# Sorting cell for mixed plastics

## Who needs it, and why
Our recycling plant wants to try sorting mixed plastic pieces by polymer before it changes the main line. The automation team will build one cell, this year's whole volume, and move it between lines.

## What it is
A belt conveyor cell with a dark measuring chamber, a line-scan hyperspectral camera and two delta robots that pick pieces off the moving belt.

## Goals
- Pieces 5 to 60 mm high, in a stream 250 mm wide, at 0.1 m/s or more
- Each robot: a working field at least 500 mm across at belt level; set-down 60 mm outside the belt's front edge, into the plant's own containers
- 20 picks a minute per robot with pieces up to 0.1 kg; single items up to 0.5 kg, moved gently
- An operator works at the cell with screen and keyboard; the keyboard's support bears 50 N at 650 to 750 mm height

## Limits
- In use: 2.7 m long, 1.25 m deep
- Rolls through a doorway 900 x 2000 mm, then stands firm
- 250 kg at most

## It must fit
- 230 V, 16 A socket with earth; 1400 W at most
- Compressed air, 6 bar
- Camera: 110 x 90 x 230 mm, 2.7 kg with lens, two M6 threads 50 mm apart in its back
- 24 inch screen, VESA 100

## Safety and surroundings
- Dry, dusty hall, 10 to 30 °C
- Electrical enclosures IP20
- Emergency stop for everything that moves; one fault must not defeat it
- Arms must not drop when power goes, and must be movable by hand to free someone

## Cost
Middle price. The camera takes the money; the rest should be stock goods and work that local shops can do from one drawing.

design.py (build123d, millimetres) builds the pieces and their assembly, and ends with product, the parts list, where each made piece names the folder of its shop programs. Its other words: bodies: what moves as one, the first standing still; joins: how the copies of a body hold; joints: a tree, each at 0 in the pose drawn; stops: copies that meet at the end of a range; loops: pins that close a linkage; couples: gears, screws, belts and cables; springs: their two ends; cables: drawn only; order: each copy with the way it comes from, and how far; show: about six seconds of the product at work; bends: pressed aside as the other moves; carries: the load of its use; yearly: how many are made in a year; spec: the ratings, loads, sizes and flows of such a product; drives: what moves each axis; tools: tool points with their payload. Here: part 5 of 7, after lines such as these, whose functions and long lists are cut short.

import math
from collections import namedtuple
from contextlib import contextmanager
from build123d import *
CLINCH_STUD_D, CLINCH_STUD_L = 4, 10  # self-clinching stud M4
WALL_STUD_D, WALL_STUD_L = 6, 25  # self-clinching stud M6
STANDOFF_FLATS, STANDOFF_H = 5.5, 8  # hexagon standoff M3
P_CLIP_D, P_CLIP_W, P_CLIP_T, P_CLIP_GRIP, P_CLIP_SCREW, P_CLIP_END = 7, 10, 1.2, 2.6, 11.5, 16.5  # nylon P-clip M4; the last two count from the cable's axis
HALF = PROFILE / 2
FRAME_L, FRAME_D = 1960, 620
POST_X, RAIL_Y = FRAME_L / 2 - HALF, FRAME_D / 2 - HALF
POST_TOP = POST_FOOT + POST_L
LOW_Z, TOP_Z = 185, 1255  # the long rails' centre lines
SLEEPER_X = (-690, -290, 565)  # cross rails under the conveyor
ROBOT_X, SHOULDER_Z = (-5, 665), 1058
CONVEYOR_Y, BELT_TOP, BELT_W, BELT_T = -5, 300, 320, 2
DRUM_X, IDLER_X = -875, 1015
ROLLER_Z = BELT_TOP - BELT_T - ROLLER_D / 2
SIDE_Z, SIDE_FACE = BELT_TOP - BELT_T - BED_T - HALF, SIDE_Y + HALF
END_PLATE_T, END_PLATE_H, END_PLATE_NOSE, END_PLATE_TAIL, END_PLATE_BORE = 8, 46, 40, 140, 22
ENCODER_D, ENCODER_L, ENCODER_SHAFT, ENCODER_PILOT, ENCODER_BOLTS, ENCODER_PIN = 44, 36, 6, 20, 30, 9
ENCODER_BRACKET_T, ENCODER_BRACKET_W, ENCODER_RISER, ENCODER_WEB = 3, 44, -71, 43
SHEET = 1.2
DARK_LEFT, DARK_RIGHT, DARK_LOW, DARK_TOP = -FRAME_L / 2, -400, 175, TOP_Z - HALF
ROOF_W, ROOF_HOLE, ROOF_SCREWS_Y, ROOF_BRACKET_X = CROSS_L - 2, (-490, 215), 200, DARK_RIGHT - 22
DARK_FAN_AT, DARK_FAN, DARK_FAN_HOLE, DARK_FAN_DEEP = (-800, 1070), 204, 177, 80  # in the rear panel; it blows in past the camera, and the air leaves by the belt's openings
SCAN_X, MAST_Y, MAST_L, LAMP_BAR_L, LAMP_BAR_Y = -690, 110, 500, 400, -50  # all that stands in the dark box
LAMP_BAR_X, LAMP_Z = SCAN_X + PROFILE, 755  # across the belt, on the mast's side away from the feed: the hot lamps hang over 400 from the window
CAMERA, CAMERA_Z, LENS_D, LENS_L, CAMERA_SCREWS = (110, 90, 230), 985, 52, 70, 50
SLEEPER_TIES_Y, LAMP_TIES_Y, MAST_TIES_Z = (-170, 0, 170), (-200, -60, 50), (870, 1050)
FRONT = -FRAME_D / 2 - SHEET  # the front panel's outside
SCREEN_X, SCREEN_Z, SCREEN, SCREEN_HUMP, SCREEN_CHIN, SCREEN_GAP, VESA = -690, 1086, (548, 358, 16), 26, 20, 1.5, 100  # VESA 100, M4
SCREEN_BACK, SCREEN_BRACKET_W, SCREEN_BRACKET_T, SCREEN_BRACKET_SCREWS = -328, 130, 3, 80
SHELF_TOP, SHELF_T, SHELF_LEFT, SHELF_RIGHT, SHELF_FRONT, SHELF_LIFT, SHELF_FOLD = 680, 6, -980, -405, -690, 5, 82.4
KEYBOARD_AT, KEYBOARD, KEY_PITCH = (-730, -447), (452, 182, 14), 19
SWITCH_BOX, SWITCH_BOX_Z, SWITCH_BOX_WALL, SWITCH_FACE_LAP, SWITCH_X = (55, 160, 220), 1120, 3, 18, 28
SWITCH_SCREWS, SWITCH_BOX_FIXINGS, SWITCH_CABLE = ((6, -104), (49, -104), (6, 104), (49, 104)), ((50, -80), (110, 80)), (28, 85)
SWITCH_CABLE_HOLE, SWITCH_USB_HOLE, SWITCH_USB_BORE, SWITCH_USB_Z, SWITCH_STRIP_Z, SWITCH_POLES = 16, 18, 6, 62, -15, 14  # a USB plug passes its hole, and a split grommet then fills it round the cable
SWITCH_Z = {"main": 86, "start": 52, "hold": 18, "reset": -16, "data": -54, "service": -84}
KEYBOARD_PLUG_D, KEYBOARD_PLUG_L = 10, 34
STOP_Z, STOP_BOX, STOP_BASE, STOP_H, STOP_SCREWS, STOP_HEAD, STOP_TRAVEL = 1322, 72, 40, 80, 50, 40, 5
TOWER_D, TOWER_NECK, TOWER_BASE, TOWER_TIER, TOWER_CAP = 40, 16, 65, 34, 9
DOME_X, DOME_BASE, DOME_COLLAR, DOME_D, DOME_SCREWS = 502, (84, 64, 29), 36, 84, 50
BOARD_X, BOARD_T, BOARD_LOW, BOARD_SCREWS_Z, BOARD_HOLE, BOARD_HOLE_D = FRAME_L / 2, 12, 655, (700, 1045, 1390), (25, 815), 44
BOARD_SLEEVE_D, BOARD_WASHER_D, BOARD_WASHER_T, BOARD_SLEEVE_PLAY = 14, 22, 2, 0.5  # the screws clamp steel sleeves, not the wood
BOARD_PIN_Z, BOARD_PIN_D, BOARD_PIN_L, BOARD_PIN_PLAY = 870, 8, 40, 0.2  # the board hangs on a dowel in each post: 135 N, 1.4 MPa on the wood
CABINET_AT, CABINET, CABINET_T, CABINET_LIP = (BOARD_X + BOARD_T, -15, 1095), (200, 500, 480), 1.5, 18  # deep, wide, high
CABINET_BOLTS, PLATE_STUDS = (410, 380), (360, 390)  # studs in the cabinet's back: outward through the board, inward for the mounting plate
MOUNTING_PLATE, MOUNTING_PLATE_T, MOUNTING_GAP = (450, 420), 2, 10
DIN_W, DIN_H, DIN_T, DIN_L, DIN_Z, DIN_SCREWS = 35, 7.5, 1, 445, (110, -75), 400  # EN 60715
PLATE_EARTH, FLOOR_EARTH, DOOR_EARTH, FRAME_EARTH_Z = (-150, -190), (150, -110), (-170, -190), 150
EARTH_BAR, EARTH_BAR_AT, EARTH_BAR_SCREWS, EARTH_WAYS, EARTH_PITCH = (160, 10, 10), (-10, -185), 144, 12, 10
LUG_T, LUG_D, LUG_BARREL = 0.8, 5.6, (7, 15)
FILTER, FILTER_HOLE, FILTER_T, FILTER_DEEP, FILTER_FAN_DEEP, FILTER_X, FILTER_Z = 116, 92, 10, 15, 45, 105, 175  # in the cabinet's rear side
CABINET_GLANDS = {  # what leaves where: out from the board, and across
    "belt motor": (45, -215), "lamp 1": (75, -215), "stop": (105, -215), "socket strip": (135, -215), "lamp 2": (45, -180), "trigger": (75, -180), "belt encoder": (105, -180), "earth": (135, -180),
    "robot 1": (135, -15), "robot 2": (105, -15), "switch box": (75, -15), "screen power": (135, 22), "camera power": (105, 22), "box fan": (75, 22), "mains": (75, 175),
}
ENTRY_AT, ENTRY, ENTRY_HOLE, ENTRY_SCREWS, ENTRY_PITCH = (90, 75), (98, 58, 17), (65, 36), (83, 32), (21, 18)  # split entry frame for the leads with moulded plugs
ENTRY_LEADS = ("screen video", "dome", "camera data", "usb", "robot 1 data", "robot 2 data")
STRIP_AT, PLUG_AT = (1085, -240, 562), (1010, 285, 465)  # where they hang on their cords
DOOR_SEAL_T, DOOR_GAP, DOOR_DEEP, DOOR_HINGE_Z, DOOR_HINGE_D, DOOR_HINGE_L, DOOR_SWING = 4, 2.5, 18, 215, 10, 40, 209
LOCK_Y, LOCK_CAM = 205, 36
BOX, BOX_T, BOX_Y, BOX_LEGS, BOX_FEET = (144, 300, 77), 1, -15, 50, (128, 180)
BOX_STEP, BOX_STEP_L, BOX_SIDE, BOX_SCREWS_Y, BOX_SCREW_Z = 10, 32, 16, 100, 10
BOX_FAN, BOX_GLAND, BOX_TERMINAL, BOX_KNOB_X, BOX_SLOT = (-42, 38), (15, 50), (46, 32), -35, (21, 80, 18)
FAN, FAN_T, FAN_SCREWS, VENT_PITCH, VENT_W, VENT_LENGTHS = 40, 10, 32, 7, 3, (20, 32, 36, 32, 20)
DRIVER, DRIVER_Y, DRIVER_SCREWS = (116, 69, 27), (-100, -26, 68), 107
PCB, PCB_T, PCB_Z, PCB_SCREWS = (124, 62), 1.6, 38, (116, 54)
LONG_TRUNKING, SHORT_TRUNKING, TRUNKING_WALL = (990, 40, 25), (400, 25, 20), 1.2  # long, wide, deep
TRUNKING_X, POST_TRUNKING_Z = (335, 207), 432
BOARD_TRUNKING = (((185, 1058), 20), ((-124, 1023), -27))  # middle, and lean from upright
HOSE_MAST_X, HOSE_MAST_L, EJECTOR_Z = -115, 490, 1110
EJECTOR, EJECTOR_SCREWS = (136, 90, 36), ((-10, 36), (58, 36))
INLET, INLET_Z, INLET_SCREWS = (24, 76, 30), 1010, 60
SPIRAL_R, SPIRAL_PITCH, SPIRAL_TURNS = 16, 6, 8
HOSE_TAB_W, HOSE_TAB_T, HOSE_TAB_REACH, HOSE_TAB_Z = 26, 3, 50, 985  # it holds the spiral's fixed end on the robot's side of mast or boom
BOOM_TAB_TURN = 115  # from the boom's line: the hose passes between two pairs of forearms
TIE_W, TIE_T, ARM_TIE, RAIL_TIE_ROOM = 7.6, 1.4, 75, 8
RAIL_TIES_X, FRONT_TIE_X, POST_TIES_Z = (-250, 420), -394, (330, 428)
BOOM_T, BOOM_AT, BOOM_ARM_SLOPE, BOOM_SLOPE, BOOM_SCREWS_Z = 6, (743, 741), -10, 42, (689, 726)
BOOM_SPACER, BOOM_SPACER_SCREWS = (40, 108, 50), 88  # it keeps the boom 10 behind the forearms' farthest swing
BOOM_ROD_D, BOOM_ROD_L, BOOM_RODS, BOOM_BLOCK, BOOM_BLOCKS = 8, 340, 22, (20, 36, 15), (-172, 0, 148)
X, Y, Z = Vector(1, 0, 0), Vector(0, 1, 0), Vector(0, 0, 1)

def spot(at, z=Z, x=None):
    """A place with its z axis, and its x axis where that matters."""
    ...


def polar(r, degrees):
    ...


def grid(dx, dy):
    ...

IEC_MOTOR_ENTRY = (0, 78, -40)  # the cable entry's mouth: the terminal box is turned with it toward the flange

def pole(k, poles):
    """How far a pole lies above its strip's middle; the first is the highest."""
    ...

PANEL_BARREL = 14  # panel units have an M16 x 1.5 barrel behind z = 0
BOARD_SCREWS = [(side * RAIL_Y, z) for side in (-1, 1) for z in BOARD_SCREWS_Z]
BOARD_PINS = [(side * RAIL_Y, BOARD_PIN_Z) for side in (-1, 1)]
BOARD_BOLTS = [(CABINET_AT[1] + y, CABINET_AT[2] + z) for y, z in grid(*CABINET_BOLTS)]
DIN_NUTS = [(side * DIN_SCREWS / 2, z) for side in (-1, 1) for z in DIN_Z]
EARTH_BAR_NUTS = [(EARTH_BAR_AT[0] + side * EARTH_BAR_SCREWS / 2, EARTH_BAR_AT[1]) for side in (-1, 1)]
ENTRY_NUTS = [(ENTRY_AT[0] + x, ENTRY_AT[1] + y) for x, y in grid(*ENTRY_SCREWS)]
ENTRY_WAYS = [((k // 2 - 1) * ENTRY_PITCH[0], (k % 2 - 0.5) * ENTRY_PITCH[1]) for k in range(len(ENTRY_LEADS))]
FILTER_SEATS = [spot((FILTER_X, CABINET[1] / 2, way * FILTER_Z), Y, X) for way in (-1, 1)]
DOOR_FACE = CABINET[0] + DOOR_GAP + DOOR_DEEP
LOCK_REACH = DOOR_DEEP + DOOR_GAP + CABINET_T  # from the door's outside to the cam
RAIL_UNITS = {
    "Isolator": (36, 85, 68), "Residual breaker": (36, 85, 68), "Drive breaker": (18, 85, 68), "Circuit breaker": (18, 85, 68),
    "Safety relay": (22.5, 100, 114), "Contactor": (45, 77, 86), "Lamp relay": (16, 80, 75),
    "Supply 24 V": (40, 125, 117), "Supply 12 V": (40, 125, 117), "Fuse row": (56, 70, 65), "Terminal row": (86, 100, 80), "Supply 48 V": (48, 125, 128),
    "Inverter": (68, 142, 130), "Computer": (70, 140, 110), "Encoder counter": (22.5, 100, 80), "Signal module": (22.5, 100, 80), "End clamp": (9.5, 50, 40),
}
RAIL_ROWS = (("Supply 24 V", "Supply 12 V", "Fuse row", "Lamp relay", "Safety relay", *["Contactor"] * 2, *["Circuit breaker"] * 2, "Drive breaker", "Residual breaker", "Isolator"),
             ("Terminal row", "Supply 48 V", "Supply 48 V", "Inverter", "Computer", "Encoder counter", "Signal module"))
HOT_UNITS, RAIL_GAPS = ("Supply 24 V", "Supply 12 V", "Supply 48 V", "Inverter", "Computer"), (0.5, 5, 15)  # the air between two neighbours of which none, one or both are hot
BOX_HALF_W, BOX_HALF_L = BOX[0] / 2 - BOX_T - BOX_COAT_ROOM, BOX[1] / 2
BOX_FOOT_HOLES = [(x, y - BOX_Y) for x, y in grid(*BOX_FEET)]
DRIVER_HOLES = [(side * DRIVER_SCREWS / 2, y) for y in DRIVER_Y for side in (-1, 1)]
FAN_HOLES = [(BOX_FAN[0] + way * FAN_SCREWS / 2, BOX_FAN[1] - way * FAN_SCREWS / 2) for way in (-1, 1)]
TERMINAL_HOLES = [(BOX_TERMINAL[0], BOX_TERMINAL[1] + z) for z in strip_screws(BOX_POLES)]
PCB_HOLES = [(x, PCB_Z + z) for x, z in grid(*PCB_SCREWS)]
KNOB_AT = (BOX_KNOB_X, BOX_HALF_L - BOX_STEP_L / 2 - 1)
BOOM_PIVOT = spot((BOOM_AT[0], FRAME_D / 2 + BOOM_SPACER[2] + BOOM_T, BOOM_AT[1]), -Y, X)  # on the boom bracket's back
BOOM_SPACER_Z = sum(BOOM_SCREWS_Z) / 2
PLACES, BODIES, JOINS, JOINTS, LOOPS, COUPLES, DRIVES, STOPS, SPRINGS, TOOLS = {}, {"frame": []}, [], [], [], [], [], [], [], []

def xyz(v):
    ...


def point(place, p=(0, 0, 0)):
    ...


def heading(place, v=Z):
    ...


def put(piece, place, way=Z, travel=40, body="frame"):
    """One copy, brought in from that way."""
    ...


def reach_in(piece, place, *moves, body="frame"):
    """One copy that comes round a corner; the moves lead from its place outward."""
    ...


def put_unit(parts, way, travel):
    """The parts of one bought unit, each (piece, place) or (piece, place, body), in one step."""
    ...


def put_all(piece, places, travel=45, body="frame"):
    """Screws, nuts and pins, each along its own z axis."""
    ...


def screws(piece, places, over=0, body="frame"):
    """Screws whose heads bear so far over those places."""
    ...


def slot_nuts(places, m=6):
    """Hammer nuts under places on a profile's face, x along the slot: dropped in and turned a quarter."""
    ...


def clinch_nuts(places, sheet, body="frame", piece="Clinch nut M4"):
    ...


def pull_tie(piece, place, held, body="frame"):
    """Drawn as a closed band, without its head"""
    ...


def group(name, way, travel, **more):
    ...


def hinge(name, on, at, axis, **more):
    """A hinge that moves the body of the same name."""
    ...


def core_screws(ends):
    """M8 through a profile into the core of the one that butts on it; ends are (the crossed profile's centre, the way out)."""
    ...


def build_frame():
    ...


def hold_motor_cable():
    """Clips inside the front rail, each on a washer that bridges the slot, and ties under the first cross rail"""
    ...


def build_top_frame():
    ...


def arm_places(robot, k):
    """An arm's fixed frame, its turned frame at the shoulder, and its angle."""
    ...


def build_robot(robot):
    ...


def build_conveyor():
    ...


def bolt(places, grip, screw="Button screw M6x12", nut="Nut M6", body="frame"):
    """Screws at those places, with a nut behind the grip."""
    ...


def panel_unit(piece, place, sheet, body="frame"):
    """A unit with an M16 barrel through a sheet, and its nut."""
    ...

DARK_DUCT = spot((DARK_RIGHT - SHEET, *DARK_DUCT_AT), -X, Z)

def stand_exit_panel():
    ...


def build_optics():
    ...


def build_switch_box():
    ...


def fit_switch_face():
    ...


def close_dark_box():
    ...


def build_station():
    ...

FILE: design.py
def fit_signals():
    box = spot((POST_X, -FRAME_D / 2, STOP_Z), -Y, X)
    places = slot_nuts([box * spot((0, y, 0), Z, Y) for y in (-STOP_SCREWS / 2, STOP_SCREWS / 2)], 4)
    put("Stop base", box, -Y, 20)
    screws("Button screw M4x12", places, 3)
    put_unit([("Stop lid", box), ("Stop disc", box * Pos(0, 0, STOP_H)), ("Stop head", box, "stop button")], -Y, 30)
    JOINTS.append({"name": "stop button", "type": "slide", "on": "frame", "moves": "stop button", "at": xyz(point(box, (0, 0, STOP_H))), "axis": [0, 1, 0], "range": [0, STOP_TRAVEL]})
    foot = Pos(POST_X, -RAIL_Y, POST_TOP)
    tiers = [(piece, foot * Pos(0, 0, TOWER_NECK + TOWER_BASE + k * TOWER_TIER)) for k, piece in enumerate(("Tower green", "Tower amber", "Tower red", "Tower cap"))]
    put_unit([("Tower base", foot), *tiers], Z, 30)
    seat = Pos(DOME_X, -RAIL_Y, TOP_Z + HALF)
    places = slot_nuts([seat * Pos(way * DOME_SCREWS / 2, 0, 0) for way in (-1, 1)], 4)
    put("Dome base", seat, Z, 20)
    screws("Button screw M4x12", places, 3)
    put_unit([("Dome collar", seat * Pos(0, 0, DOME_BASE[2])), ("Dome", seat * Pos(0, 0, DOME_BASE[2] + DOME_COLLAR))], Z, 20)


def drive_box_place(robot):
    return Pos(ROBOT_X[robot], BOX_Y, TOP_Z - HALF + BOX_LEGS)


def build_drive_box(robot):
    box = drive_box_place(robot)
    front, rear = box * spot((0, -BOX_HALF_L, 0), -Y, X), box * spot((0, BOX_HALF_L, 0), -Y, X)
    put_all("Box leg", [box * Pos(*p, -BOX_LEGS) for p in BOX_FOOT_HOLES], 60)
    with group(f"drive box {robot + 1}", Z, 30):
        tray = put("Drive box", box)
        clinch_nuts([box * spot((*p, 0), -Z) for p in DRIVER_HOLES], tray)
        put("Slot grommet", box * Pos(0, BOX_SLOT[0], 0), Z, 15)
        knob = box * Pos(*KNOB_AT, BOX[2] + BOX_STEP)
        put("Power knob", knob, Z, 20)
        reach_in("Panel nut", knob * spot((0, 0, -BOX_T), -Z), -16 * Z, -50 * Y, 60 * Z)
        with group(f"board {robot + 1}", None, None, path=[[0, -BOX_STEP_L - 2, 0], [0, 0, 100]]):
            put("Motion board", rear * Pos(0, PCB_Z, BOX_T + STANDOFF_H))
            put_all("Board standoff", [rear * spot((*p, BOX_T + STANDOFF_H), -Z) for p in PCB_HOLES], 10)
            screws("Button screw M3x5", [rear * Pos(*p) for p in PCB_HOLES], BOX_T + STANDOFF_H + PCB_T)
        screws("Button screw M3x5", [rear * spot((*p, 0), -Z) for p in PCB_HOLES])  # the board comes out by these, from behind
        put("Fan", front * Pos(*BOX_FAN, -BOX_T - FAN_T), Y, 20)
        put("Terminal strip", front * spot((*BOX_TERMINAL, -BOX_T), -Z, X), Y, 20)
        screws("Tapping screw 2.9x9.5", [front * Pos(*p) for p in FAN_HOLES + TERMINAL_HOLES])
        panel_unit("Gland", front * Pos(*BOX_GLAND), BOX_T)
        for y in DRIVER_Y:
            put("Stepper driver", box * Pos(0, y, BOX_T), Z, 100)
        screws("Button screw M4x6", [box * Pos(*p) for p in DRIVER_HOLES], BOX_T + 3)
    screws("Button screw M4x8", [box * Pos(*p) for p in BOX_FOOT_HOLES], BOX_T)
    put("Drive box hood", box, Z, 90)
    screws("Tapping screw 2.9x6.5", [box * spot((side * BOX[0] / 2, way * BOX_SCREWS_Y, BOX_SCREW_Z), X * side) for side in (-1, 1) for way in (-1, 1)])


UNIT_PLACES, LUGS = {}, {}


def earth_stud(name, sheet, place, thick, *way_out, body="frame"):
    """A stud pressed in from the sheet's far face, with a lug and a nut on the bare spot that the coating leaves."""
    JOINS.append([put("Clinch stud M4", place, -heading(place), CLINCH_STUD_L + 2, body), sheet, "press"])
    LUGS[name] = place * Pos(0, 0, thick)
    for piece, over in (("Earth lug", 0), ("Lock nut M4", LUG_T)):
        reach_in(piece, LUGS[name] * Pos(0, 0, over), heading(place) * 30, *way_out, body=body)


def build_cabinet():
    (deep, wide, high), t = CABINET, CABINET_T
    cabinet = Pos(*CABINET_AT)
    back = cabinet * spot((0, 0, 0), X, Y)
    plate = back * Pos(0, 0, t + MOUNTING_GAP)
    places = slot_nuts([spot((BOARD_X, *p), X, Z) for p in BOARD_SCREWS])
    dowels = put_all("Dowel 8x40", [spot((BOARD_X + BOARD_T - BOARD_PIN_L, *p), X) for p in BOARD_PINS], BOARD_PIN_L)
    JOINS.extend([dowel, post, "press"] for dowel, post in zip(dowels, ("Post-3", "Post-4")))
    put("Backboard", spot((BOARD_X, 0, 0), X, Y), X, 30)
    put_all("Board sleeve", places, BOARD_T + 5)
    put_all("Board washer", [place * Pos(0, 0, BOARD_T) for place in places], 10)
    screws("Button screw M6x25", places, BOARD_T + BOARD_WASHER_T)
    pins = [cabinet * Pos(deep + DOOR_GAP / 2, -wide / 2 - DOOR_HINGE_D / 2, way * DOOR_HINGE_Z) for way in (-1, 1)]
    with group("cabinet", X, WALL_STUD_L + 10):
        wrap = put("Cabinet wrap", cabinet)
        for stud in [back * spot((*p, t), -Z) for p in grid(*CABINET_BOLTS)] + [back * Pos(*p) for p in grid(*PLATE_STUDS)]:
            JOINS.append([put("Clinch stud M6", stud, -heading(stud), WALL_STUD_L + 2), wrap, "press"])
        with group("cabinet floor", -Z, 30):
            floor = put("Cabinet floor", cabinet * Pos(0, 0, -high / 2))
            clinch_nuts([cabinet * Pos(*p, t - high / 2) for p in ENTRY_NUTS], floor)
        JOINS.append([floor, wrap, "weld"])  # spot welds
        JOINS.append([put("Cabinet top", cabinet * spot((0, 0, high / 2), -Z, X), Z, 30), wrap, "weld"])
        JOINS.extend([put("Door hinge pin", pin, -Y, 20), wrap, "weld"] for pin in pins)  # TIG; the hinges are masked for coating
        JOINS.append([put("Door seal", back * Pos(0, 0, deep), X, 10), wrap, "glue"])  # a dust strip, self-adhesive; its four lengths are drawn as one
        earth_stud("floor", floor, cabinet * spot((*FLOOR_EARTH, -high / 2), Z, Y), t, deep * X)
        for p in CABINET_GLANDS.values():
            panel_unit("Gland", cabinet * spot((*p, -high / 2), -Z), t)
    put_all("Flange nut M6", [spot((BOARD_X, *p), -X) for p in BOARD_BOLTS], 15)
    put("Cable entry", cabinet * Pos(*ENTRY_AT, -high / 2), -Z, 20)
    screws("Button screw M4x20", [cabinet * spot((*p, -high / 2), -Z) for p in ENTRY_NUTS], ENTRY[2])
    put_all("Plate spacer", [back * Pos(*p, t) for p in grid(*PLATE_STUDS)], deep + 10)
    with group("switchgear", X, deep + 10):
        sheet = put("Mounting plate", plate)
        clinch_nuts([plate * spot((*p, 0), -Z) for p in DIN_NUTS + EARTH_BAR_NUTS], sheet)
        earth_stud("plate", sheet, plate * Pos(*PLATE_EARTH), MOUNTING_PLATE_T)
        put("Earth bar", plate * Pos(*EARTH_BAR_AT, MOUNTING_PLATE_T), X, 20)
        screws("Button screw M4x14", [plate * Pos(*p) for p in EARTH_BAR_NUTS], MOUNTING_PLATE_T + EARTH_BAR[2])
        for z, units in zip(DIN_Z, RAIL_ROWS):
            rail = put("Din rail", plate * Pos(0, z, MOUNTING_PLATE_T), X, 20)
            screws("Button screw M4x6", [plate * Pos(*p) for p in DIN_NUTS if p[1] == z], MOUNTING_PLATE_T + DIN_T)
            row = ("End clamp", *units, "End clamp")
            gaps = [RAIL_GAPS[(a in HOT_UNITS) + (b in HOT_UNITS)] for a, b in zip(row, row[1:])]
            x = -(sum(RAIL_UNITS[piece][0] for piece in row) + sum(gaps)) / 2
            for piece, gap in zip(row, [*gaps, 0]):
                place = plate * Pos(x + RAIL_UNITS[piece][0] / 2, z, MOUNTING_PLATE_T + DIN_H)
                unit = put(piece, place, X, 20)
                JOINS.append([unit, rail, "snap"])
                UNIT_PLACES[unit], x = place, x + RAIL_UNITS[piece][0] + gap
    put_all("Flange nut M6", [plate * Pos(*p, MOUNTING_PLATE_T) for p in grid(*PLATE_STUDS)], 15)
    for piece, seat in zip(("Filter fan", "Exit filter"), FILTER_SEATS):
        JOINS.append([put(piece, cabinet * seat, Y, FILTER_FAN_DEEP + 5), wrap, "snap"])
    post, = slot_nuts([spot((BOARD_X, -RAIL_Y, FRAME_EARTH_Z), X, Z)], 4)
    LUGS["frame"] = post * Pos(0, 0, 1) * Rot(0, 0, -90)
    put("Large washer M4", post, X, 10)  # it bridges the slot and bites through the anodising
    put("Earth lug", LUGS["frame"], X, 10)
    screws("Button screw M4x10", [LUGS["frame"]], LUG_T)
    lock = cabinet * spot((DOOR_FACE, LOCK_Y, 0), X, -Z)  # in use the cam is a quarter turn on, behind the lip, and keeps the seal squeezed; it is drawn open, as the door is hung
    with group("door", Z, 20, path=[[0, 0, 16], [100, 0, 0]]):
        door = put("Cabinet door", cabinet * Pos(DOOR_FACE, 0, 0), body="door")
        JOINS.extend([put("Door hinge eye", pin, -Y, 20, "door"), door, "weld"] for pin in pins)  # TIG
        earth_stud("door", door, cabinet * spot((DOOR_FACE, *DOOR_EARTH), -X, -Y), t, body="door")
        put_unit([("Lock body", lock, "door"), ("Lock plug", lock, "lock")], X, 30)
        put("Panel nut", lock * spot((0, 0, -t), -Z), -X, 30, "door")
        put("Lock cam", lock, -X, 10, "lock")
        screws("Button screw M4x8", [lock * spot((0, 0, -LOCK_REACH - 2), -Z)], body="lock")
    hinge("door", "frame", pins[0].position, -Z, range=[0, DOOR_SWING], lifts_off=True)
    hinge("lock", "door", lock.position, X, range=[0, 90])
    STOPS.extend([{"joint": "door", "at": 0, "between": [door, "Door seal-1"]}, {"joint": "door", "at": DOOR_SWING, "between": [door, wrap]}])


def stick_trunking():
    """Self-adhesive. Each has a lid that snaps off for the cables; duct and lid are drawn and sawn as one"""
    for x, z, rail in zip(TRUNKING_X, (TOP_Z, LOW_Z), ("Front top rail-1", "Low rail-1")):
        JOINS.append([put("Long trunking", spot((x, -FRAME_D / 2, z), -Y, X), -Y, 20), rail, "glue"])
    JOINS.append([put("Short trunking", spot((BOARD_X, SHORT_TRUNKING[1] / 2 - FRAME_D / 2, POST_TRUNKING_Z), X, Z), X, 20), "Post-3", "glue"])
    for place in BOARD_DUCTS:
        JOINS.append([put("Short trunking", place, -X, 20), "Backboard-1", "glue"])


def hang_on_cords():
    """Each hangs on its cord"""
    for piece, place in (("Socket strip", Pos(*STRIP_AT) * Rot(0, 0, 50)), ("Mains plug", Pos(*PLUG_AT))):
        body = piece.lower()
        put(piece, place, X, 80, body)
        JOINTS.append({"name": body, "type": "ball", "on": "frame", "moves": body, "at": xyz(place.position), "axis": [0, 0, 1], "slack": True})


def pull_ties():
    pull_tie("Arm tie", arm_places(1, 0)[1] * spot((ARM_TIE, 0, 0), X), "Upper arm tube-1", "robot 2 shoulder 1")
    for x in RAIL_TIES_X:
        pull_tie("Rail tie", Pos(x, RAIL_Y, TOP_Z), "Rear top rail-1")
    pull_tie("Rail tie", spot((FRONT_TIE_X, -RAIL_Y, TOP_Z), Z, -X), "Front top rail-1")
    for z in POST_TIES_Z:
        pull_tie("Post tie", spot((POST_X, RAIL_Y, z), X, Z), "Post-4")


BOARD_DUCTS = [spot((BOARD_X, *middle), -X, (0, *reversed(polar(1, lean)))) for middle, lean in BOARD_TRUNKING]
MAST_EJECTOR = spot((HOSE_MAST_X - EJECTOR_SCREWS[0][1], FRAME_D / 2, EJECTOR_Z), -Y, Z) * Pos(0, -2 * EJECTOR_SCREWS[0][1], 0)
BOOM_EJECTOR = BOOM_PIVOT * Rot(0, 0, BOOM_ARM_SLOPE) * Pos(-42, -EJECTOR_SCREWS[0][1], 0)
AIR_INLET = spot((POST_X, FRAME_D / 2, INLET_Z), Y, -X)
BOOM = BOOM_PIVOT * Pos(0, 0, BOOM_T) * Rot(0, 0, BOOM_SLOPE)
HOSE_TABS = (spot((HOSE_MAST_X, RAIL_Y - HALF, HOSE_TAB_Z), -Y, -X), BOOM * Pos(BOOM_BLOCKS[0], 0, -HOSE_TAB_T) * Rot(0, 0, BOOM_TAB_TURN))  # on the mast's front, and behind the boom's lowest block
UNIONS = [tab * Pos(HOSE_TAB_REACH, 0, HOSE_TAB_T) for tab in HOSE_TABS]


def fit_hose_tab(robot, way):
    with group(f"hose tab {robot + 1}", way, 30):
        put("Hose tab", HOSE_TABS[robot])
        put("Hose union", UNIONS[robot], -Y, 25)
        put("Union nut", UNIONS[robot] * spot((0, 0, -HOSE_TAB_T), -Z), Y, 22)


def build_vacuum():
    put("Hose mast", spot((HOSE_MAST_X, RAIL_Y, TOP_Z - HALF - HOSE_MAST_L / 2), X, Z), Y, 60)
    core_screws([((HOSE_MAST_X, RAIL_Y, TOP_Z), Z)])
    places = slot_nuts([MAST_EJECTOR * spot((*p, 0), -Z, X) for p in EJECTOR_SCREWS], 4)
    put("Ejector", MAST_EJECTOR, Y, 20)
    screws("Cap screw M4x45", places, EJECTOR[2])
    places = slot_nuts([HOSE_TABS[0] * Rot(0, 0, 90)])
    fit_hose_tab(0, -Y)
    screws("Button screw M6x12", places, HOSE_TAB_T)
    spacer = spot((POST_X, FRAME_D / 2, BOOM_SPACER_Z), Y, -X)
    places = slot_nuts([spacer * spot((0, way * BOOM_SPACER_SCREWS / 2, 0), Z, Y) for way in (-1, 1)])
    put("Boom spacer", spacer, Y, 20)
    screws("Cap screw M6x60", places, BOOM_SPACER[2])
    with group("boom", Y, 80):
        put("Boom bracket", BOOM_PIVOT)
        put("Ejector", BOOM_EJECTOR, Y, 20)
        screws("Cap screw M4x40", [BOOM_EJECTOR * spot((*p, 0), -Z) for p in EJECTOR_SCREWS], EJECTOR[2])
        put("Boom block", BOOM, -Y, 20)
        screws("Button screw M6x20", [BOOM], BOOM_BLOCK[2])
        put_all("Boom rod", [BOOM * spot((BOOM_BLOCKS[0] - BOOM_BLOCK[0] / 2, y, BOOM_BLOCK[2] / 2), X) for y in (-BOOM_RODS / 2, BOOM_RODS / 2)], BOOM_ROD_L)
        for s in (BOOM_BLOCKS[0], BOOM_BLOCKS[2]):
            put("Boom block", BOOM * Pos(s, 0, 0), heading(BOOM, X) * math.copysign(1, s), 30)
        screws("Set screw M4x4", [BOOM * Pos(s, y, (BOOM_BLOCK[2] + BOOM_ROD_D) / 2 + 4) for s in BOOM_BLOCKS for y in (-BOOM_RODS / 2, BOOM_RODS / 2)])
        fit_hose_tab(1, Y)
        bolt([BOOM * Pos(BOOM_BLOCKS[0], 0, BOOM_BLOCK[2])], BOOM_BLOCK[2] + HOSE_TAB_T, "Button screw M6x25")
    screws("Button screw M6x16", [spacer * Pos(0, z - BOOM_SPACER_Z, BOOM_SPACER[2]) for z in BOOM_SCREWS_Z], BOOM_T)
    places = slot_nuts([AIR_INLET * spot((0, way * INLET_SCREWS / 2, 0), Z, Y) for way in (-1, 1)], 4)
    put("Air inlet", AIR_INLET, Y, 20)
    screws("Cap screw M4x40", places, INLET[2])


build_frame()
hold_motor_cable()
build_conveyor()
stand_exit_panel()
build_top_frame()
build_optics()
for robot in (1, 0):
    build_robot(robot)
build_switch_box()
close_dark_box()
fit_switch_face()
for robot in range(2):
    build_drive_box(robot)
build_vacuum()
build_cabinet()
stick_trunking()
build_station()
fit_signals()
pull_ties()
hang_on_cords()


# ================================================================ cables and hoses
CABLES = []
BLACK_CABLE, GREY_CABLE, WHITE_CABLE, BLUE_CABLE, EARTH_WIRE, CLEAR_HOSE = "black rubber", "#62666e plastic", "#dcdcdc plastic", "#3f6591 plastic", "#9db32c plastic", "#c9d2dc plastic"
RED_WIRE, LIVE_WIRE, NEUTRAL_WIRE = "#b02020 plastic", "#6b4226 plastic", "#4a86c8 plastic"
CABLE_STRAY, GUIDE_STRAY, GUIDE_L, CABLE_BEND = 4, 0.3, 12, 3.1  # how far a cable may lie off its line, freely and near a guide; its tightest bend, in diameters

CABINET_WAYS = {**CABINET_GLANDS, **{lead: (ENTRY_AT[0] + x, ENTRY_AT[1] + y) for lead, (x, y) in zip(ENTRY_LEADS, ENTRY_WAYS)}}


def bow(start, end, steps):
    """The places that a cable passes between two of its points, each a place and a way."""
    span, shares = math.dist(start[0], end[0]), [k / steps for k in range(steps + 1)]
    return [[p + (q - p) * t * t * (3 - 2 * t) + span * t * (1 - t) * (u * (1 - t) - v * t) for p, u, q, v in zip(*start, *end)] for t in shares]


def off_line(place, line):
    a, b = min(zip(line, line[1:]), key=lambda leg: math.dist(place, leg[0]) + math.dist(place, leg[1]))
    base, near, far = math.dist(a, b), math.dist(place, a), math.dist(place, b)
    return math.sqrt(max(0, near**2 - ((base**2 + near**2 - far**2) / (2 * base))**2))


def fewest(points, guides, d):
    """Without the points that a cable passes by itself."""
    kept, passed = points[:1], []
    for before, here, after in zip(points, points[1:], points[2:]):
        passed += bow(before, here, 3)[1:]
        line = bow(kept[-1], after, 24)
        near = all(off_line(p, line) < (GUIDE_STRAY if any(math.dist(p, guide) < GUIDE_L for guide in guides) else CABLE_STRAY) for p in passed + bow(here, after, 3)[1:-1])
        if not near or any(math.dist(a, b) * math.dist(b, c) < 2 * off_line(b, [a, c]) * CABLE_BEND * d for a, b, c in zip(line, line[1:], line[2:])):
            kept, passed = kept + [here], []
    return kept + points[-1:]


def cable(d, finish, corners, last="frame"):
    """A cable along a polygon whose corners are rounded as widely as they have room for; a corner in a straight is a guide. Its last point may move."""
    corners = [Vector(corner) for corner in corners]
    legs = [b - a for a, b in zip(corners, corners[1:])]
    ways = [leg.normalized() for leg in legs]
    bends = [0, *(math.tan(math.radians(a.get_angle(b)) / 2) for a, b in zip(ways, ways[1:])), 0]
    through, guides, thin = [(corners[0], ways[0])], [], d <= 3  # a thin wire is laid more freely
    for k in range(1, len(legs)):
        if bends[k] < 0.002:
            guides.append(xyz(corners[k]))
            continue
        radius = min(legs[k - 1].length / (bends[k - 1] + bends[k]), legs[k].length / (bends[k] + bends[k + 1]), 8 * d / bends[k])
        before, after = ways[k - 1], ways[k]
        start = corners[k] - before * radius * bends[k]
        if (start - through[-1][0]).length > radius * bends[k] * (3 if thin else 1):  # a short straight belongs to the bend
            through.append((start, before))
        if bends[k] > (1.2 if thin and radius >= 5 * d else 0.5):  # the bend's crown
            through.append((corners[k] + (after - before).normalized() * radius * (math.hypot(1, bends[k]) - 1), (before + after).normalized()))
        through.append((corners[k] + after * radius * bends[k], after))
    if (corners[-1] - through[-1][0]).length < d:
        through.pop()
    *points, end = fewest([(xyz(p), xyz(way)) for p, way in (*through, (corners[-1], ways[-1]))], guides, d)
    CABLES.append({"d": d, "finish": finish, "through": [["frame", *p] for p in points] + [[last, *end]]})


def within(place, *points):
    return [point(place, p) for p in points]


def terminal(unit, across, end=-1, depth=20):
    """A place on the lower or upper face of a unit on the rails."""
    return point(UNIT_PLACES[unit], (across, end * RAIL_UNITS[unit.rpartition("-")[0]][1] / 2, depth))


def through_gland(gland, level):
    return [Vector(CABINET_AT) + (*CABINET_WAYS[gland], z - CABINET[2] / 2) for z in (level, 8, -25, -70)]


def from_cabinet(gland, unit, across, depth, level):
    """From a unit's terminals down to that level over the floor, across to the gland, and out below it."""
    start, way = terminal(unit, across, depth=depth), through_gland(gland, level)
    aside = math.hypot(start.X - way[0].X, start.Y - way[0].Y)
    return [start, Vector(start.X, start.Y, way[0].Z + max(8, 60 - aside)), *way]


def up_the_board(duct, lane):
    """Through the backboard's hole and up one of its two ducts, in one of six lanes."""
    across, out = (lane % 3 - 1) * 7.1, (5.6, 14.4)[lane // 3]
    side = (1, -1)[duct]
    hole = Vector(BOARD_X, BOARD_HOLE[0] + side * (4.3, 12.9)[lane // 3], BOARD_HOLE[1] + side * (lane % 3 - 1) * 8.6)
    half, turn = SHORT_TRUNKING[0] / 2, (52, 64)[duct] + 6 * (lane // 3)
    run = within(BOARD_DUCTS[duct], *[(s, -across, out) for s in (-half - (50, 90)[duct], -half, half, half + 20)])
    return [hole + X * 26, hole + X * BOARD_T, hole, hole - X * turn, Vector(BOARD_X - turn, (hole.Y + run[0].Y) / 2 + 14 * side, run[0].Z - 14 * (1 - duct)), *run]


def down_the_post(lane):
    across, out = (lane % 3 - 1) * 7.1, (5.6, 14.4)[lane // 3]
    middle = Vector(BOARD_X + out, SHORT_TRUNKING[1] / 2 - FRAME_D / 2 + across, POST_TRUNKING_Z)
    half = SHORT_TRUNKING[0] / 2
    return [middle + (34, 0, half + 52), *[middle + Z * z for z in (half + 9, half, -half, -half - 24)]]


def in_long_trunking(which, rise, out):
    """From right to left through the upper or lower trunking."""
    middle = Vector(TRUNKING_X[which], -FRAME_D / 2 - out, (TOP_Z, LOW_Z)[which] + rise)
    half = LONG_TRUNKING[0] / 2
    return [middle + X * x for x in (half + 22, half, -half, -half - 22)]


def into_lug(name):
    return within(LUGS[name], *[(0, y, LUG_D / 2) for y in (LUG_BARREL[1] + 18, LUG_BARREL[1] + 1, LUG_BARREL[0] + 2)])


def pair(corners):
    """The two cores of a circuit, side by side."""
    for finish, way in ((LIVE_WIRE, 1), (NEUTRAL_WIRE, -1)):
        cable(3, finish, [Vector(corner) + Vector(1.6, 3, 0) * way for corner in corners])


def wire_cabinet():
    links = [("Isolator-1", "Residual breaker-1"), *[("Residual breaker-1", unit) for unit in ("Drive breaker-1", "Circuit breaker-1", "Circuit breaker-2")], ("Drive breaker-1", "Contactor-1"),
             ("Contactor-1", "Contactor-2"), ("Circuit breaker-1", "Supply 24 V-1"), ("Contactor-2", "Lamp relay-1"), ("Lamp relay-1", "Supply 12 V-1"), ("Safety relay-1", "Contactor-1"),
             ("Safety relay-1", "Contactor-2"), ("Fuse row-1", "Safety relay-1"), ("Fuse row-1", "Contactor-1"), ("Contactor-1", "Contactor-2")]  # the last two are the brakes' 24 V
    for k, link in enumerate(links):  # over the upper row
        a, b = (terminal(unit, 0, 1, 3 + 3.3 * k) for unit in link)
        top = max(a.Z, b.Z) + 14 + 4 * (k % 4)
        pair([a, (a.X, a.Y, top), (b.X, b.Y, top), b])
    feedback = ("Safety relay-1", "Contactor-1", "Contactor-2", "Safety relay-1")  # the reset loop, through both mirror contacts
    for k, link in enumerate(zip(feedback, feedback[1:])):
        a, b = (terminal(unit, 0, 1, 53 + 5 * k) for unit in link)
        top = max(a.Z, b.Z) + 16
        cable(2, RED_WIRE, [a, (a.X, a.Y, top), (b.X, b.Y, top), b])
    links = [*[("Contactor-2", unit) for unit in ("Supply 48 V-1", "Supply 48 V-2", "Inverter-1", "Terminal row-1")], ("Lamp relay-1", "Signal module-1"), ("Circuit breaker-2", "Terminal row-1"),
             *[("Fuse row-1", unit) for unit in ("Supply 48 V-1", "Supply 48 V-2", "Computer-1", "Encoder counter-1", "Signal module-1", *["Terminal row-1"] * 4)],
             *[("Safety relay-1", unit) for unit in (*["Terminal row-1"] * 3, "Inverter-1")]]  # the stop's two channels, the reset button, and the inverter's safe torque off
    for k, (upper, lower) in enumerate(links):  # between the rows
        depth, level = 4 + 2.7 * k, CABINET_AT[2] + 10 + 11 * (k % 3)
        a, b = terminal(upper, 0, -1, depth), terminal(lower, 0, 1, depth)
        a += Y * math.copysign(4, a.Y - b.Y)
        pair([a, (a.X, a.Y, level), (b.X, b.Y, level), b])
    for k, supply in enumerate(("Supply 12 V-1", "Supply 24 V-1")):  # their outputs
        a, b = terminal(supply, 0, 1, 62 + 7 * k), terminal("Fuse row-1", 20 * k - 10, 1, 42)
        pair([a, a + Z * (32 + 4 * k), (b.X, b.Y, a.Z + 32 + 4 * k), b])
    for unit, depth in (("Encoder counter-1", 52), ("Signal module-1", 58), ("Inverter-1", 70)):
        a, b = terminal("Computer-1", 0, 1, depth), terminal(unit, 0, 1, depth)
        cable(3, BLUE_CABLE, [a, a + Z * 18, (b.X, b.Y, a.Z + 18), b])
    a, b = terminal("Signal module-1", 0, 1, 50), terminal("Terminal row-1", 0, 1, 56)  # start and hold in, three tiers out
    cable(5, WHITE_CABLE, [a, a + Z * 62, b + Z * 62, b])
    start, fan = terminal("Terminal row-1", -6, depth=34), point(Pos(*CABINET_AT) * FILTER_SEATS[0], (0, 0, -FILTER_FAN_DEEP))
    cable(3, BLACK_CABLE, [start, (start.X, start.Y, fan.Z), (fan.X + 60, -120, fan.Z), (fan.X + 60, fan.Y - 50, fan.Z), fan - Y * 30, fan])


def from_earth_bar(way, rise):
    """Out of one way of the bar, and so far up or down."""
    return within(PLACES["Earth bar"][0], *[((way - (EARTH_WAYS - 1) / 2) * EARTH_PITCH, y, EARTH_BAR[2] / 2) for y in (0, rise)])


def wire_earth():
    for way, unit in enumerate(("Supply 24 V-1", "Supply 12 V-1")):  # round the lower row's end
        start, end, aside = from_earth_bar(way, 17 + 4 * way), terminal(unit, -10, depth=6), CABINET_AT[1] - DIN_L / 2 - 12 + 5 * way
        cable(3, EARTH_WIRE, [*start, (end.X, aside, start[1].Z), (end.X, aside, end.Z - 16 - 5 * way), end - Z * (16 + 5 * way), end])
    for way, unit, across in ((3, "Terminal row-1", 36), (7, "Supply 48 V-1", 0), (8, "Supply 48 V-2", 0), (9, "Inverter-1", 26), (10, "Computer-1", 0)):
        start, end = from_earth_bar(way, 20 + 4 * (way % 3)), terminal(unit, across, depth=12)
        cable(3, EARTH_WIRE, [*start, (end.X, end.Y, start[1].Z), end])
    lug = into_lug("plate")
    cable(4, EARTH_WIRE, [*from_earth_bar(2, 32), (lug[0].X, lug[0].Y, lug[0].Z + 4), *lug[1:]])
    start = from_earth_bar(4, 34)
    slack = [start[1] + bight for bight in ((150, -110, -10), (150, -140, 190), (160, -190, 190), (165, -150, 60))]  # enough for the door's whole swing
    cable(4, EARTH_WIRE, [*start, *slack, *into_lug("door")], "door")
    cable(4, EARTH_WIRE, [*from_earth_bar(5, -36), into_lug("floor")[0] + (-35, 0, 10), *into_lug("floor")])
    start, gland = from_earth_bar(6, -22), through_gland("earth", 40)
    cable(4, EARTH_WIRE, [*start, *gland, *down_the_post(1), *into_lug("frame")])


def wire_mains():
    gland, isolator = through_gland("mains", 25), terminal("Isolator-1", 0, depth=30)
    front, level, stripped = CABINET_AT[0] + CABINET[0] - 24, CABINET_AT[2] + 40, gland[0]
    pair([stripped, stripped + Z * 30, (front, stripped.Y, stripped.Z + 40), (front, isolator.Y, level), (isolator.X, isolator.Y, level), isolator])
    cable(3, EARTH_WIRE, [stripped, stripped + Z * 50, *reversed(from_earth_bar(EARTH_WAYS - 1, 24))])  # the cord's earth core
    hank = [(x + k * (14 if x < 1000 else -12), y + 9 * k, z + 9 * k * (z < 550)) for k in range(3) for x, y, z in ((1036, 215, 585), (1082, 215, 445), (1020, 218, 402), (945, 221, 510), (942, 222, 600))]
    cable(7, BLACK_CABLE, [*gland, (1020, 200, 660), *hank, (1035, 280, 595), Vector(PLUG_AT) + Z * 45, PLUG_AT], "mains plug")
    cable(7, BLACK_CABLE, [*from_cabinet("socket strip", "Terminal row-1", -36, 20, 40), (1100, -235, 750), (1105, -240, 665), Vector(STRIP_AT) + Z * 35, STRIP_AT], "socket strip")


def wire_signals():
    entry, hook = Vector(POST_X, -FRAME_D / 2 - 17, STOP_Z - STOP_BOX / 2 - 14), STOP_Z + STOP_BOX / 2 + 17
    turns = (  # x and z of the spare length, which hangs on the stop's box in four turns
        (-346, ((915, 1180), (865, 1135), (842, 1060), (870, 992), (935, 988), (980, 1060), (960, 1145), (880, 1245), (895, 1330))),
        (-338, ((1075, 1330), (1120, 1235), (1092, 1140), (975, 1095), (890, 1125), (865, 1230), (885, 1330))),
        (-330, ((1085, 1310), (1082, 1225), (1025, 1115), (955, 1080), (890, 1125), (880, 1250), (895, 1330))),
        (-322, ((1055, 1290), (1050, 1170), (1028, 1040), (1048, 915), (985, 895), (915, 1000), (893, 1150), (897, 1320))),
    )
    coil = []
    for y, loop in turns:
        coil += [(x, y, z) for x, z in loop] + [(POST_X - 42, y + 4, hook), (POST_X + 62, y + 4, hook)]
    tail = [(1030, -316, 1290), (1045, -312, 1200), (1028, -312, 1100), (1018, -312, 940), (1002, -318, 800), (998, -322, 672), (1075, -270, 690)]
    cable(7, BLACK_CABLE, [entry, entry - Z * 36, *coil, *tail, *reversed(from_cabinet("stop", "Terminal row-1", -26, 20, 52))])
    box = Vector(DARK_RIGHT + SWITCH_CABLE[0], FRONT + SWITCH_BOX[1] - SWITCH_BOX_WALL, SWITCH_BOX_Z + SWITCH_CABLE[1])
    strip = Vector(DARK_RIGHT + SWITCH_BOX[0] / 2, box.Y - 11, SWITCH_BOX_Z + SWITCH_STRIP_Z)
    backs = {job: Vector(DARK_RIGHT + SWITCH_X, FRONT - SHEET + PANEL_BARREL, SWITCH_BOX_Z + z) for job, z in SWITCH_Z.items()}

    def screw(k, side):
        """One of a pole's two screws: 0 to 3 are the tower's tiers and 0 V, 4 to 7 the stop's two channels through the main switch, 8 is 24 V, 9 and 10 start and hold, 11 and 12 the reset's loop."""
        return strip + (4 * side, 0, pole(k, SWITCH_POLES))

    leads = [("main", x, z) for z in (3, -3) for x in (-4, 4)] + [("hold", -4, 0), ("start", 4, 0), ("hold", 4, 0), ("reset", -4, 0), ("reset", 4, 0)]
    for k, (job, x, z) in enumerate(leads, 4):
        cable(2, RED_WIRE if x < 0 else BLACK_CABLE, [backs[job] + (x, 0, z), backs[job] + (x, 24, z), screw(k, -1) - Y * 25, screw(k, -1)])
    cable(2, RED_WIRE, [backs["hold"] + (-4, 0, 2), backs["hold"] + (-4, 14, 2), backs["start"] + (-4, 14, 0), backs["start"] - X * 4])  # 24 V from button to button
    hole = Vector(box.X, box.Y, SWITCH_BOX_Z + SWITCH_USB_Z)
    rear = [(930, 225, 1325), (850, 255, 1332), (790, FRAME_D / 2 + 10, 1298), (720, FRAME_D / 2 + 4, TOP_Z + 12), (-275, FRAME_D / 2 + 4, TOP_Z + 12), (-335, FRAME_D / 2, 1312), (-372, 215, 1305), (-378, 150, 1228), (-378, -60, 1228)]
    inside = [hole + Y * 45, hole + Y * 8, hole - Y * 4, hole - Y * 12, hole + (14, -30, 0), hole + (14, -70, 0), backs["data"] + (14, 60, 0), backs["data"] + Y * 22, backs["data"]]
    cable(4, BLACK_CABLE, [*from_cabinet("usb", "Computer-1", 2, 20, 52), *up_the_board(0, 5), *rear, *inside])
    cable(3, BLACK_CABLE, [backs["data"] - X * 5, backs["data"] + (-5, 20, 0), backs["service"] + (-5, 20, 0), backs["service"] - X * 5])

    def into_switch_box(side, poles):
        """The cable's way up to where it is stripped; its cores run on to that side of those poles."""
        hole = box + X * 3.7 * side
        stripped = Vector(hole.X, strip.Y - 45, screw(sum(poles) / len(poles), side).Z)
        for k in poles:
            cable(1.5, GREY_CABLE, [stripped, stripped + Y * 10, screw(k, side) - Y * 12, screw(k, side)])
        return [(-225 - 8 * side, -318, 1292), (-275 - 8 * side, -262, 1290), (-300 - 8 * side, -105, 1250), hole + Y * 50, hole - Y * 85, (hole.X, hole.Y - 85, stripped.Z), stripped]

    def over_the_rail(lane):
        return [(935 - 4 * lane, -238 - 2 * lane, 1300 + 2 * lane), (905 - 2 * lane, -280, 1322 + 2 * lane), (868, -322, 1292 - 2 * lane)]

    tower = [(POST_X - TOWER_D / 2, -RAIL_Y, POST_TOP + TOWER_NECK + 10), (895, -305, 1498), (835, -315, 1455), (865, -318, 1390), (902, -322, 1335), (885, -330, 1275)]
    cable(6, BLACK_CABLE, [*tower, *in_long_trunking(0, 0, 18), *into_switch_box(-1, range(4))])
    cable(7, WHITE_CABLE, [*from_cabinet("switch box", "Terminal row-1", 26, 20, 36), *up_the_board(1, 3), *over_the_rail(3), *in_long_trunking(0, 10, 12), *into_switch_box(1, range(13))])
    for job, lane, unit, across, rise in (("screen power", 4, "Terminal row-1", 16, -3), ("screen video", 5, "Computer-1", -26, 3)):
        plug = Vector(SCREEN_X + SCREEN[0] / 2 - 45 - 4 * rise, SCREEN_BACK - SCREEN_HUMP, SCREEN_Z + 90)
        run = in_long_trunking(0, rise, 4)
        cable(5, BLACK_CABLE, [*from_cabinet(job, unit, across, 20, 46), *up_the_board(1, lane), *over_the_rail(lane), *run, (plug.X, run[-1].Y, run[-1].Z), plug + Y * 32, plug])
    dome = Vector(DOME_X, DOME_BASE[1] / 2 - RAIL_Y - 12, TOP_Z + HALF + 14)
    cable(4, BLUE_CABLE, [*from_cabinet("dome", "Computer-1", -16, 20, 58), *up_the_board(1, 2), (930, -225, 1275), (800, -245, 1290), (700, -250, 1280), (560, -240, 1280), dome + Y * 50, dome + Y * 12, dome - Y * 20, dome + (0, -20, DOME_BASE[2] - 14)])
    socket, keys = Vector(DARK_RIGHT + SWITCH_X - 9, FRONT - SHEET - 2, SWITCH_BOX_Z + SWITCH_Z["service"]), Vector(KEYBOARD_AT[0] + KEYBOARD[0] / 2, KEYBOARD_AT[1] - 10, SHELF_TOP + 6)
    cable(KEYBOARD_PLUG_D, GREY_CABLE, [socket - Y * 6, socket - Y * (6 + KEYBOARD_PLUG_L)])  # the grip of the keyboard's plug, drawn round
    cable(3, BLACK_CABLE, [socket, socket - Y * 62, (-398, -384, 985), (-412, -384, 900), (-435, -387, 810), (-442, -400, 725), keys + (45, 10, 0), keys + X * 20, keys], "keyboard")


def wire_dark_box():
    for job, lane, unit, across, side in (("camera power", 3, "Terminal row-1", 6, -1), ("camera data", 4, "Computer-1", -6, 1)):
        grommet, socket = Vector(ROOF_HOLE[0] + 5 * side, ROOF_HOLE[1], DARK_TOP), Vector(SCAN_X + 20 * side, CONVEYOR_Y, CAMERA_Z + CAMERA[2] / 2 + 10)
        behind = FRAME_D / 2 + 4
        rail = [(935, 235, 1315), (850, 262, 1318 + 4 * side), (790, behind + 6, 1285), (720, behind, TOP_Z + 4 * side), (-270, behind, TOP_Z + 4 * side), (-340, behind, 1296), (-430, 245, 1306 - 4 * side)]
        cable(5, BLACK_CABLE, [*from_cabinet(job, unit, across, 20, 64), *up_the_board(0, lane), *rail, grommet + Z * 50, grommet - Z * 60, socket + Z * 55, socket])
    grommet, fan = Vector(ROOF_HOLE[0], ROOF_HOLE[1] + 7, DARK_TOP), point(PLACES["Dark box fan"][0], (0, 0, -DARK_FAN_DEEP))
    rail = [(940, 245, 1330), (850, 270, 1340), (790, behind + 8, 1305), (720, behind, TOP_Z + 17), (-270, behind, TOP_Z + 17), (-340, behind + 6, 1312), (-430, 255, 1318)]
    cable(4, BLACK_CABLE, [*from_cabinet("box fan", "Terminal row-1", 36, 30, 52), *up_the_board(0, 2), *rail, grommet + Z * 55, grommet - Z * 60, fan + (0, -45, 80), fan - Y * 45, fan])

    def along_the_floor(lane, rise, out, sag=0):
        """From the post's trunking through the lower one."""
        return [*down_the_post(lane), (BOARD_X + 4, -326 - out / 2, 178 + rise - sag / 3), (840, -324 - out / 2, 176 + rise - sag), *in_long_trunking(1, rise, out)]

    def onto_the_lamp_bar(d, across, out, low, x):
        """Under the front rail at that level, up the duct in the exit panel, and over to the bar, on whose top it lies under the ties."""
        foot, head = within(DARK_DUCT, *[(way * SHORT_TRUNKING[0] / 2, across, out) for way in (-1, 1)])
        top = LAMP_Z + HALF + d / 2
        return [(foot.X + 30, -FRAME_D / 2 - 20, low), (foot.X, foot.Y - 45, low), (foot.X, foot.Y, low), foot, head, (head.X, head.Y, top), (x, head.Y, top), (x, LAMP_TIES_Y[0], top)]

    entry, clips = point(PLACES["Belt motor"][0], IEC_MOTOR_ENTRY), [point(clip, (0, 0, P_CLIP_T + P_CLIP_D / 2)) for clip in PLACES["P-clip"]]
    under = [(SLEEPER_X[0], y, LOW_Z - HALF - P_CLIP_D / 2) for y in (SLEEPER_TIES_Y[0] - 45, SLEEPER_TIES_Y[-1] + 35)]
    inside = [(-380, -327, 156), (-425, clips[0].Y, 150), clips[0] + X * 28, *clips, clips[1] - X * 35, (SLEEPER_X[0] + 35, -255, 157), *under, (entry.X, entry.Y, under[1][2]), entry]
    cable(7, GREY_CABLE, [*from_cabinet("belt motor", "Inverter-1", 0, 20, 34), *along_the_floor(3, 8, 17), *inside])
    for k, (lane, rise) in enumerate(((4, 0), (5, -8))):
        lamp, run = PLACES["Lamp housing"][k], onto_the_lamp_bar(6, -7.1 * k, 14.4, 142 - 8 * k, LAMP_BAR_X + 14 - 7 * k)
        x, _, z = run[-1]
        loop = [(x, lamp.position.Y - 45, z), (x + 45, lamp.position.Y, z + 45), *within(lamp, (0, 0, -110), (0, 0, 25))]
        cable(6, BLACK_CABLE, [*from_cabinet(f"lamp {k + 1}", "Terminal row-1", -16 + 10 * k, 20, 54), *along_the_floor(lane, rise, 17), *run, *loop])
    plug, run = Vector(SCAN_X + HALF + 2, CONVEYOR_Y + CAMERA[1] / 2, CAMERA_Z + 95), onto_the_lamp_bar(4, 7.1, 5.6, 126, LAMP_BAR_X - 10)
    x, _, z = run[-1]
    mast = [(x, MAST_Y - 28, z), (x, MAST_Y - 28, z + 38), (plug.X, MAST_Y + 10, MAST_TIES_Z[0] - 20), (plug.X, MAST_Y + 10, plug.Z), plug]
    cable(4, BLUE_CABLE, [*from_cabinet("trigger", "Encoder counter-1", -5, 20, 50), *along_the_floor(0, -8, 6, 48), *run, *mast])
    encoder = Vector(IDLER_X, CONVEYOR_Y - SIDE_FACE - END_PLATE_T - ENCODER_WEB - ENCODER_L + 10, ROLLER_Z - ENCODER_D / 2)
    post = down_the_post(2)
    cable(5, GREY_CABLE, [*from_cabinet("belt encoder", "Encoder counter-1", 5, 20, 42), *post, (encoder.X, encoder.Y, post[-1].Z), encoder])


def spiral(start, hand):
    """The self-retracting turns of a vacuum hose that runs toward -y, wound downward. They give 400, and the platform's farthest reach takes 300"""
    centre = Vector(start) + X * hand * polar(SPIRAL_R, 22.5)[0]
    return [centre + (*polar(SPIRAL_R, 90 + hand * (112.5 + 45 * k)), -SPIRAL_PITCH * k / 8) for k in range(8 * SPIRAL_TURNS)]
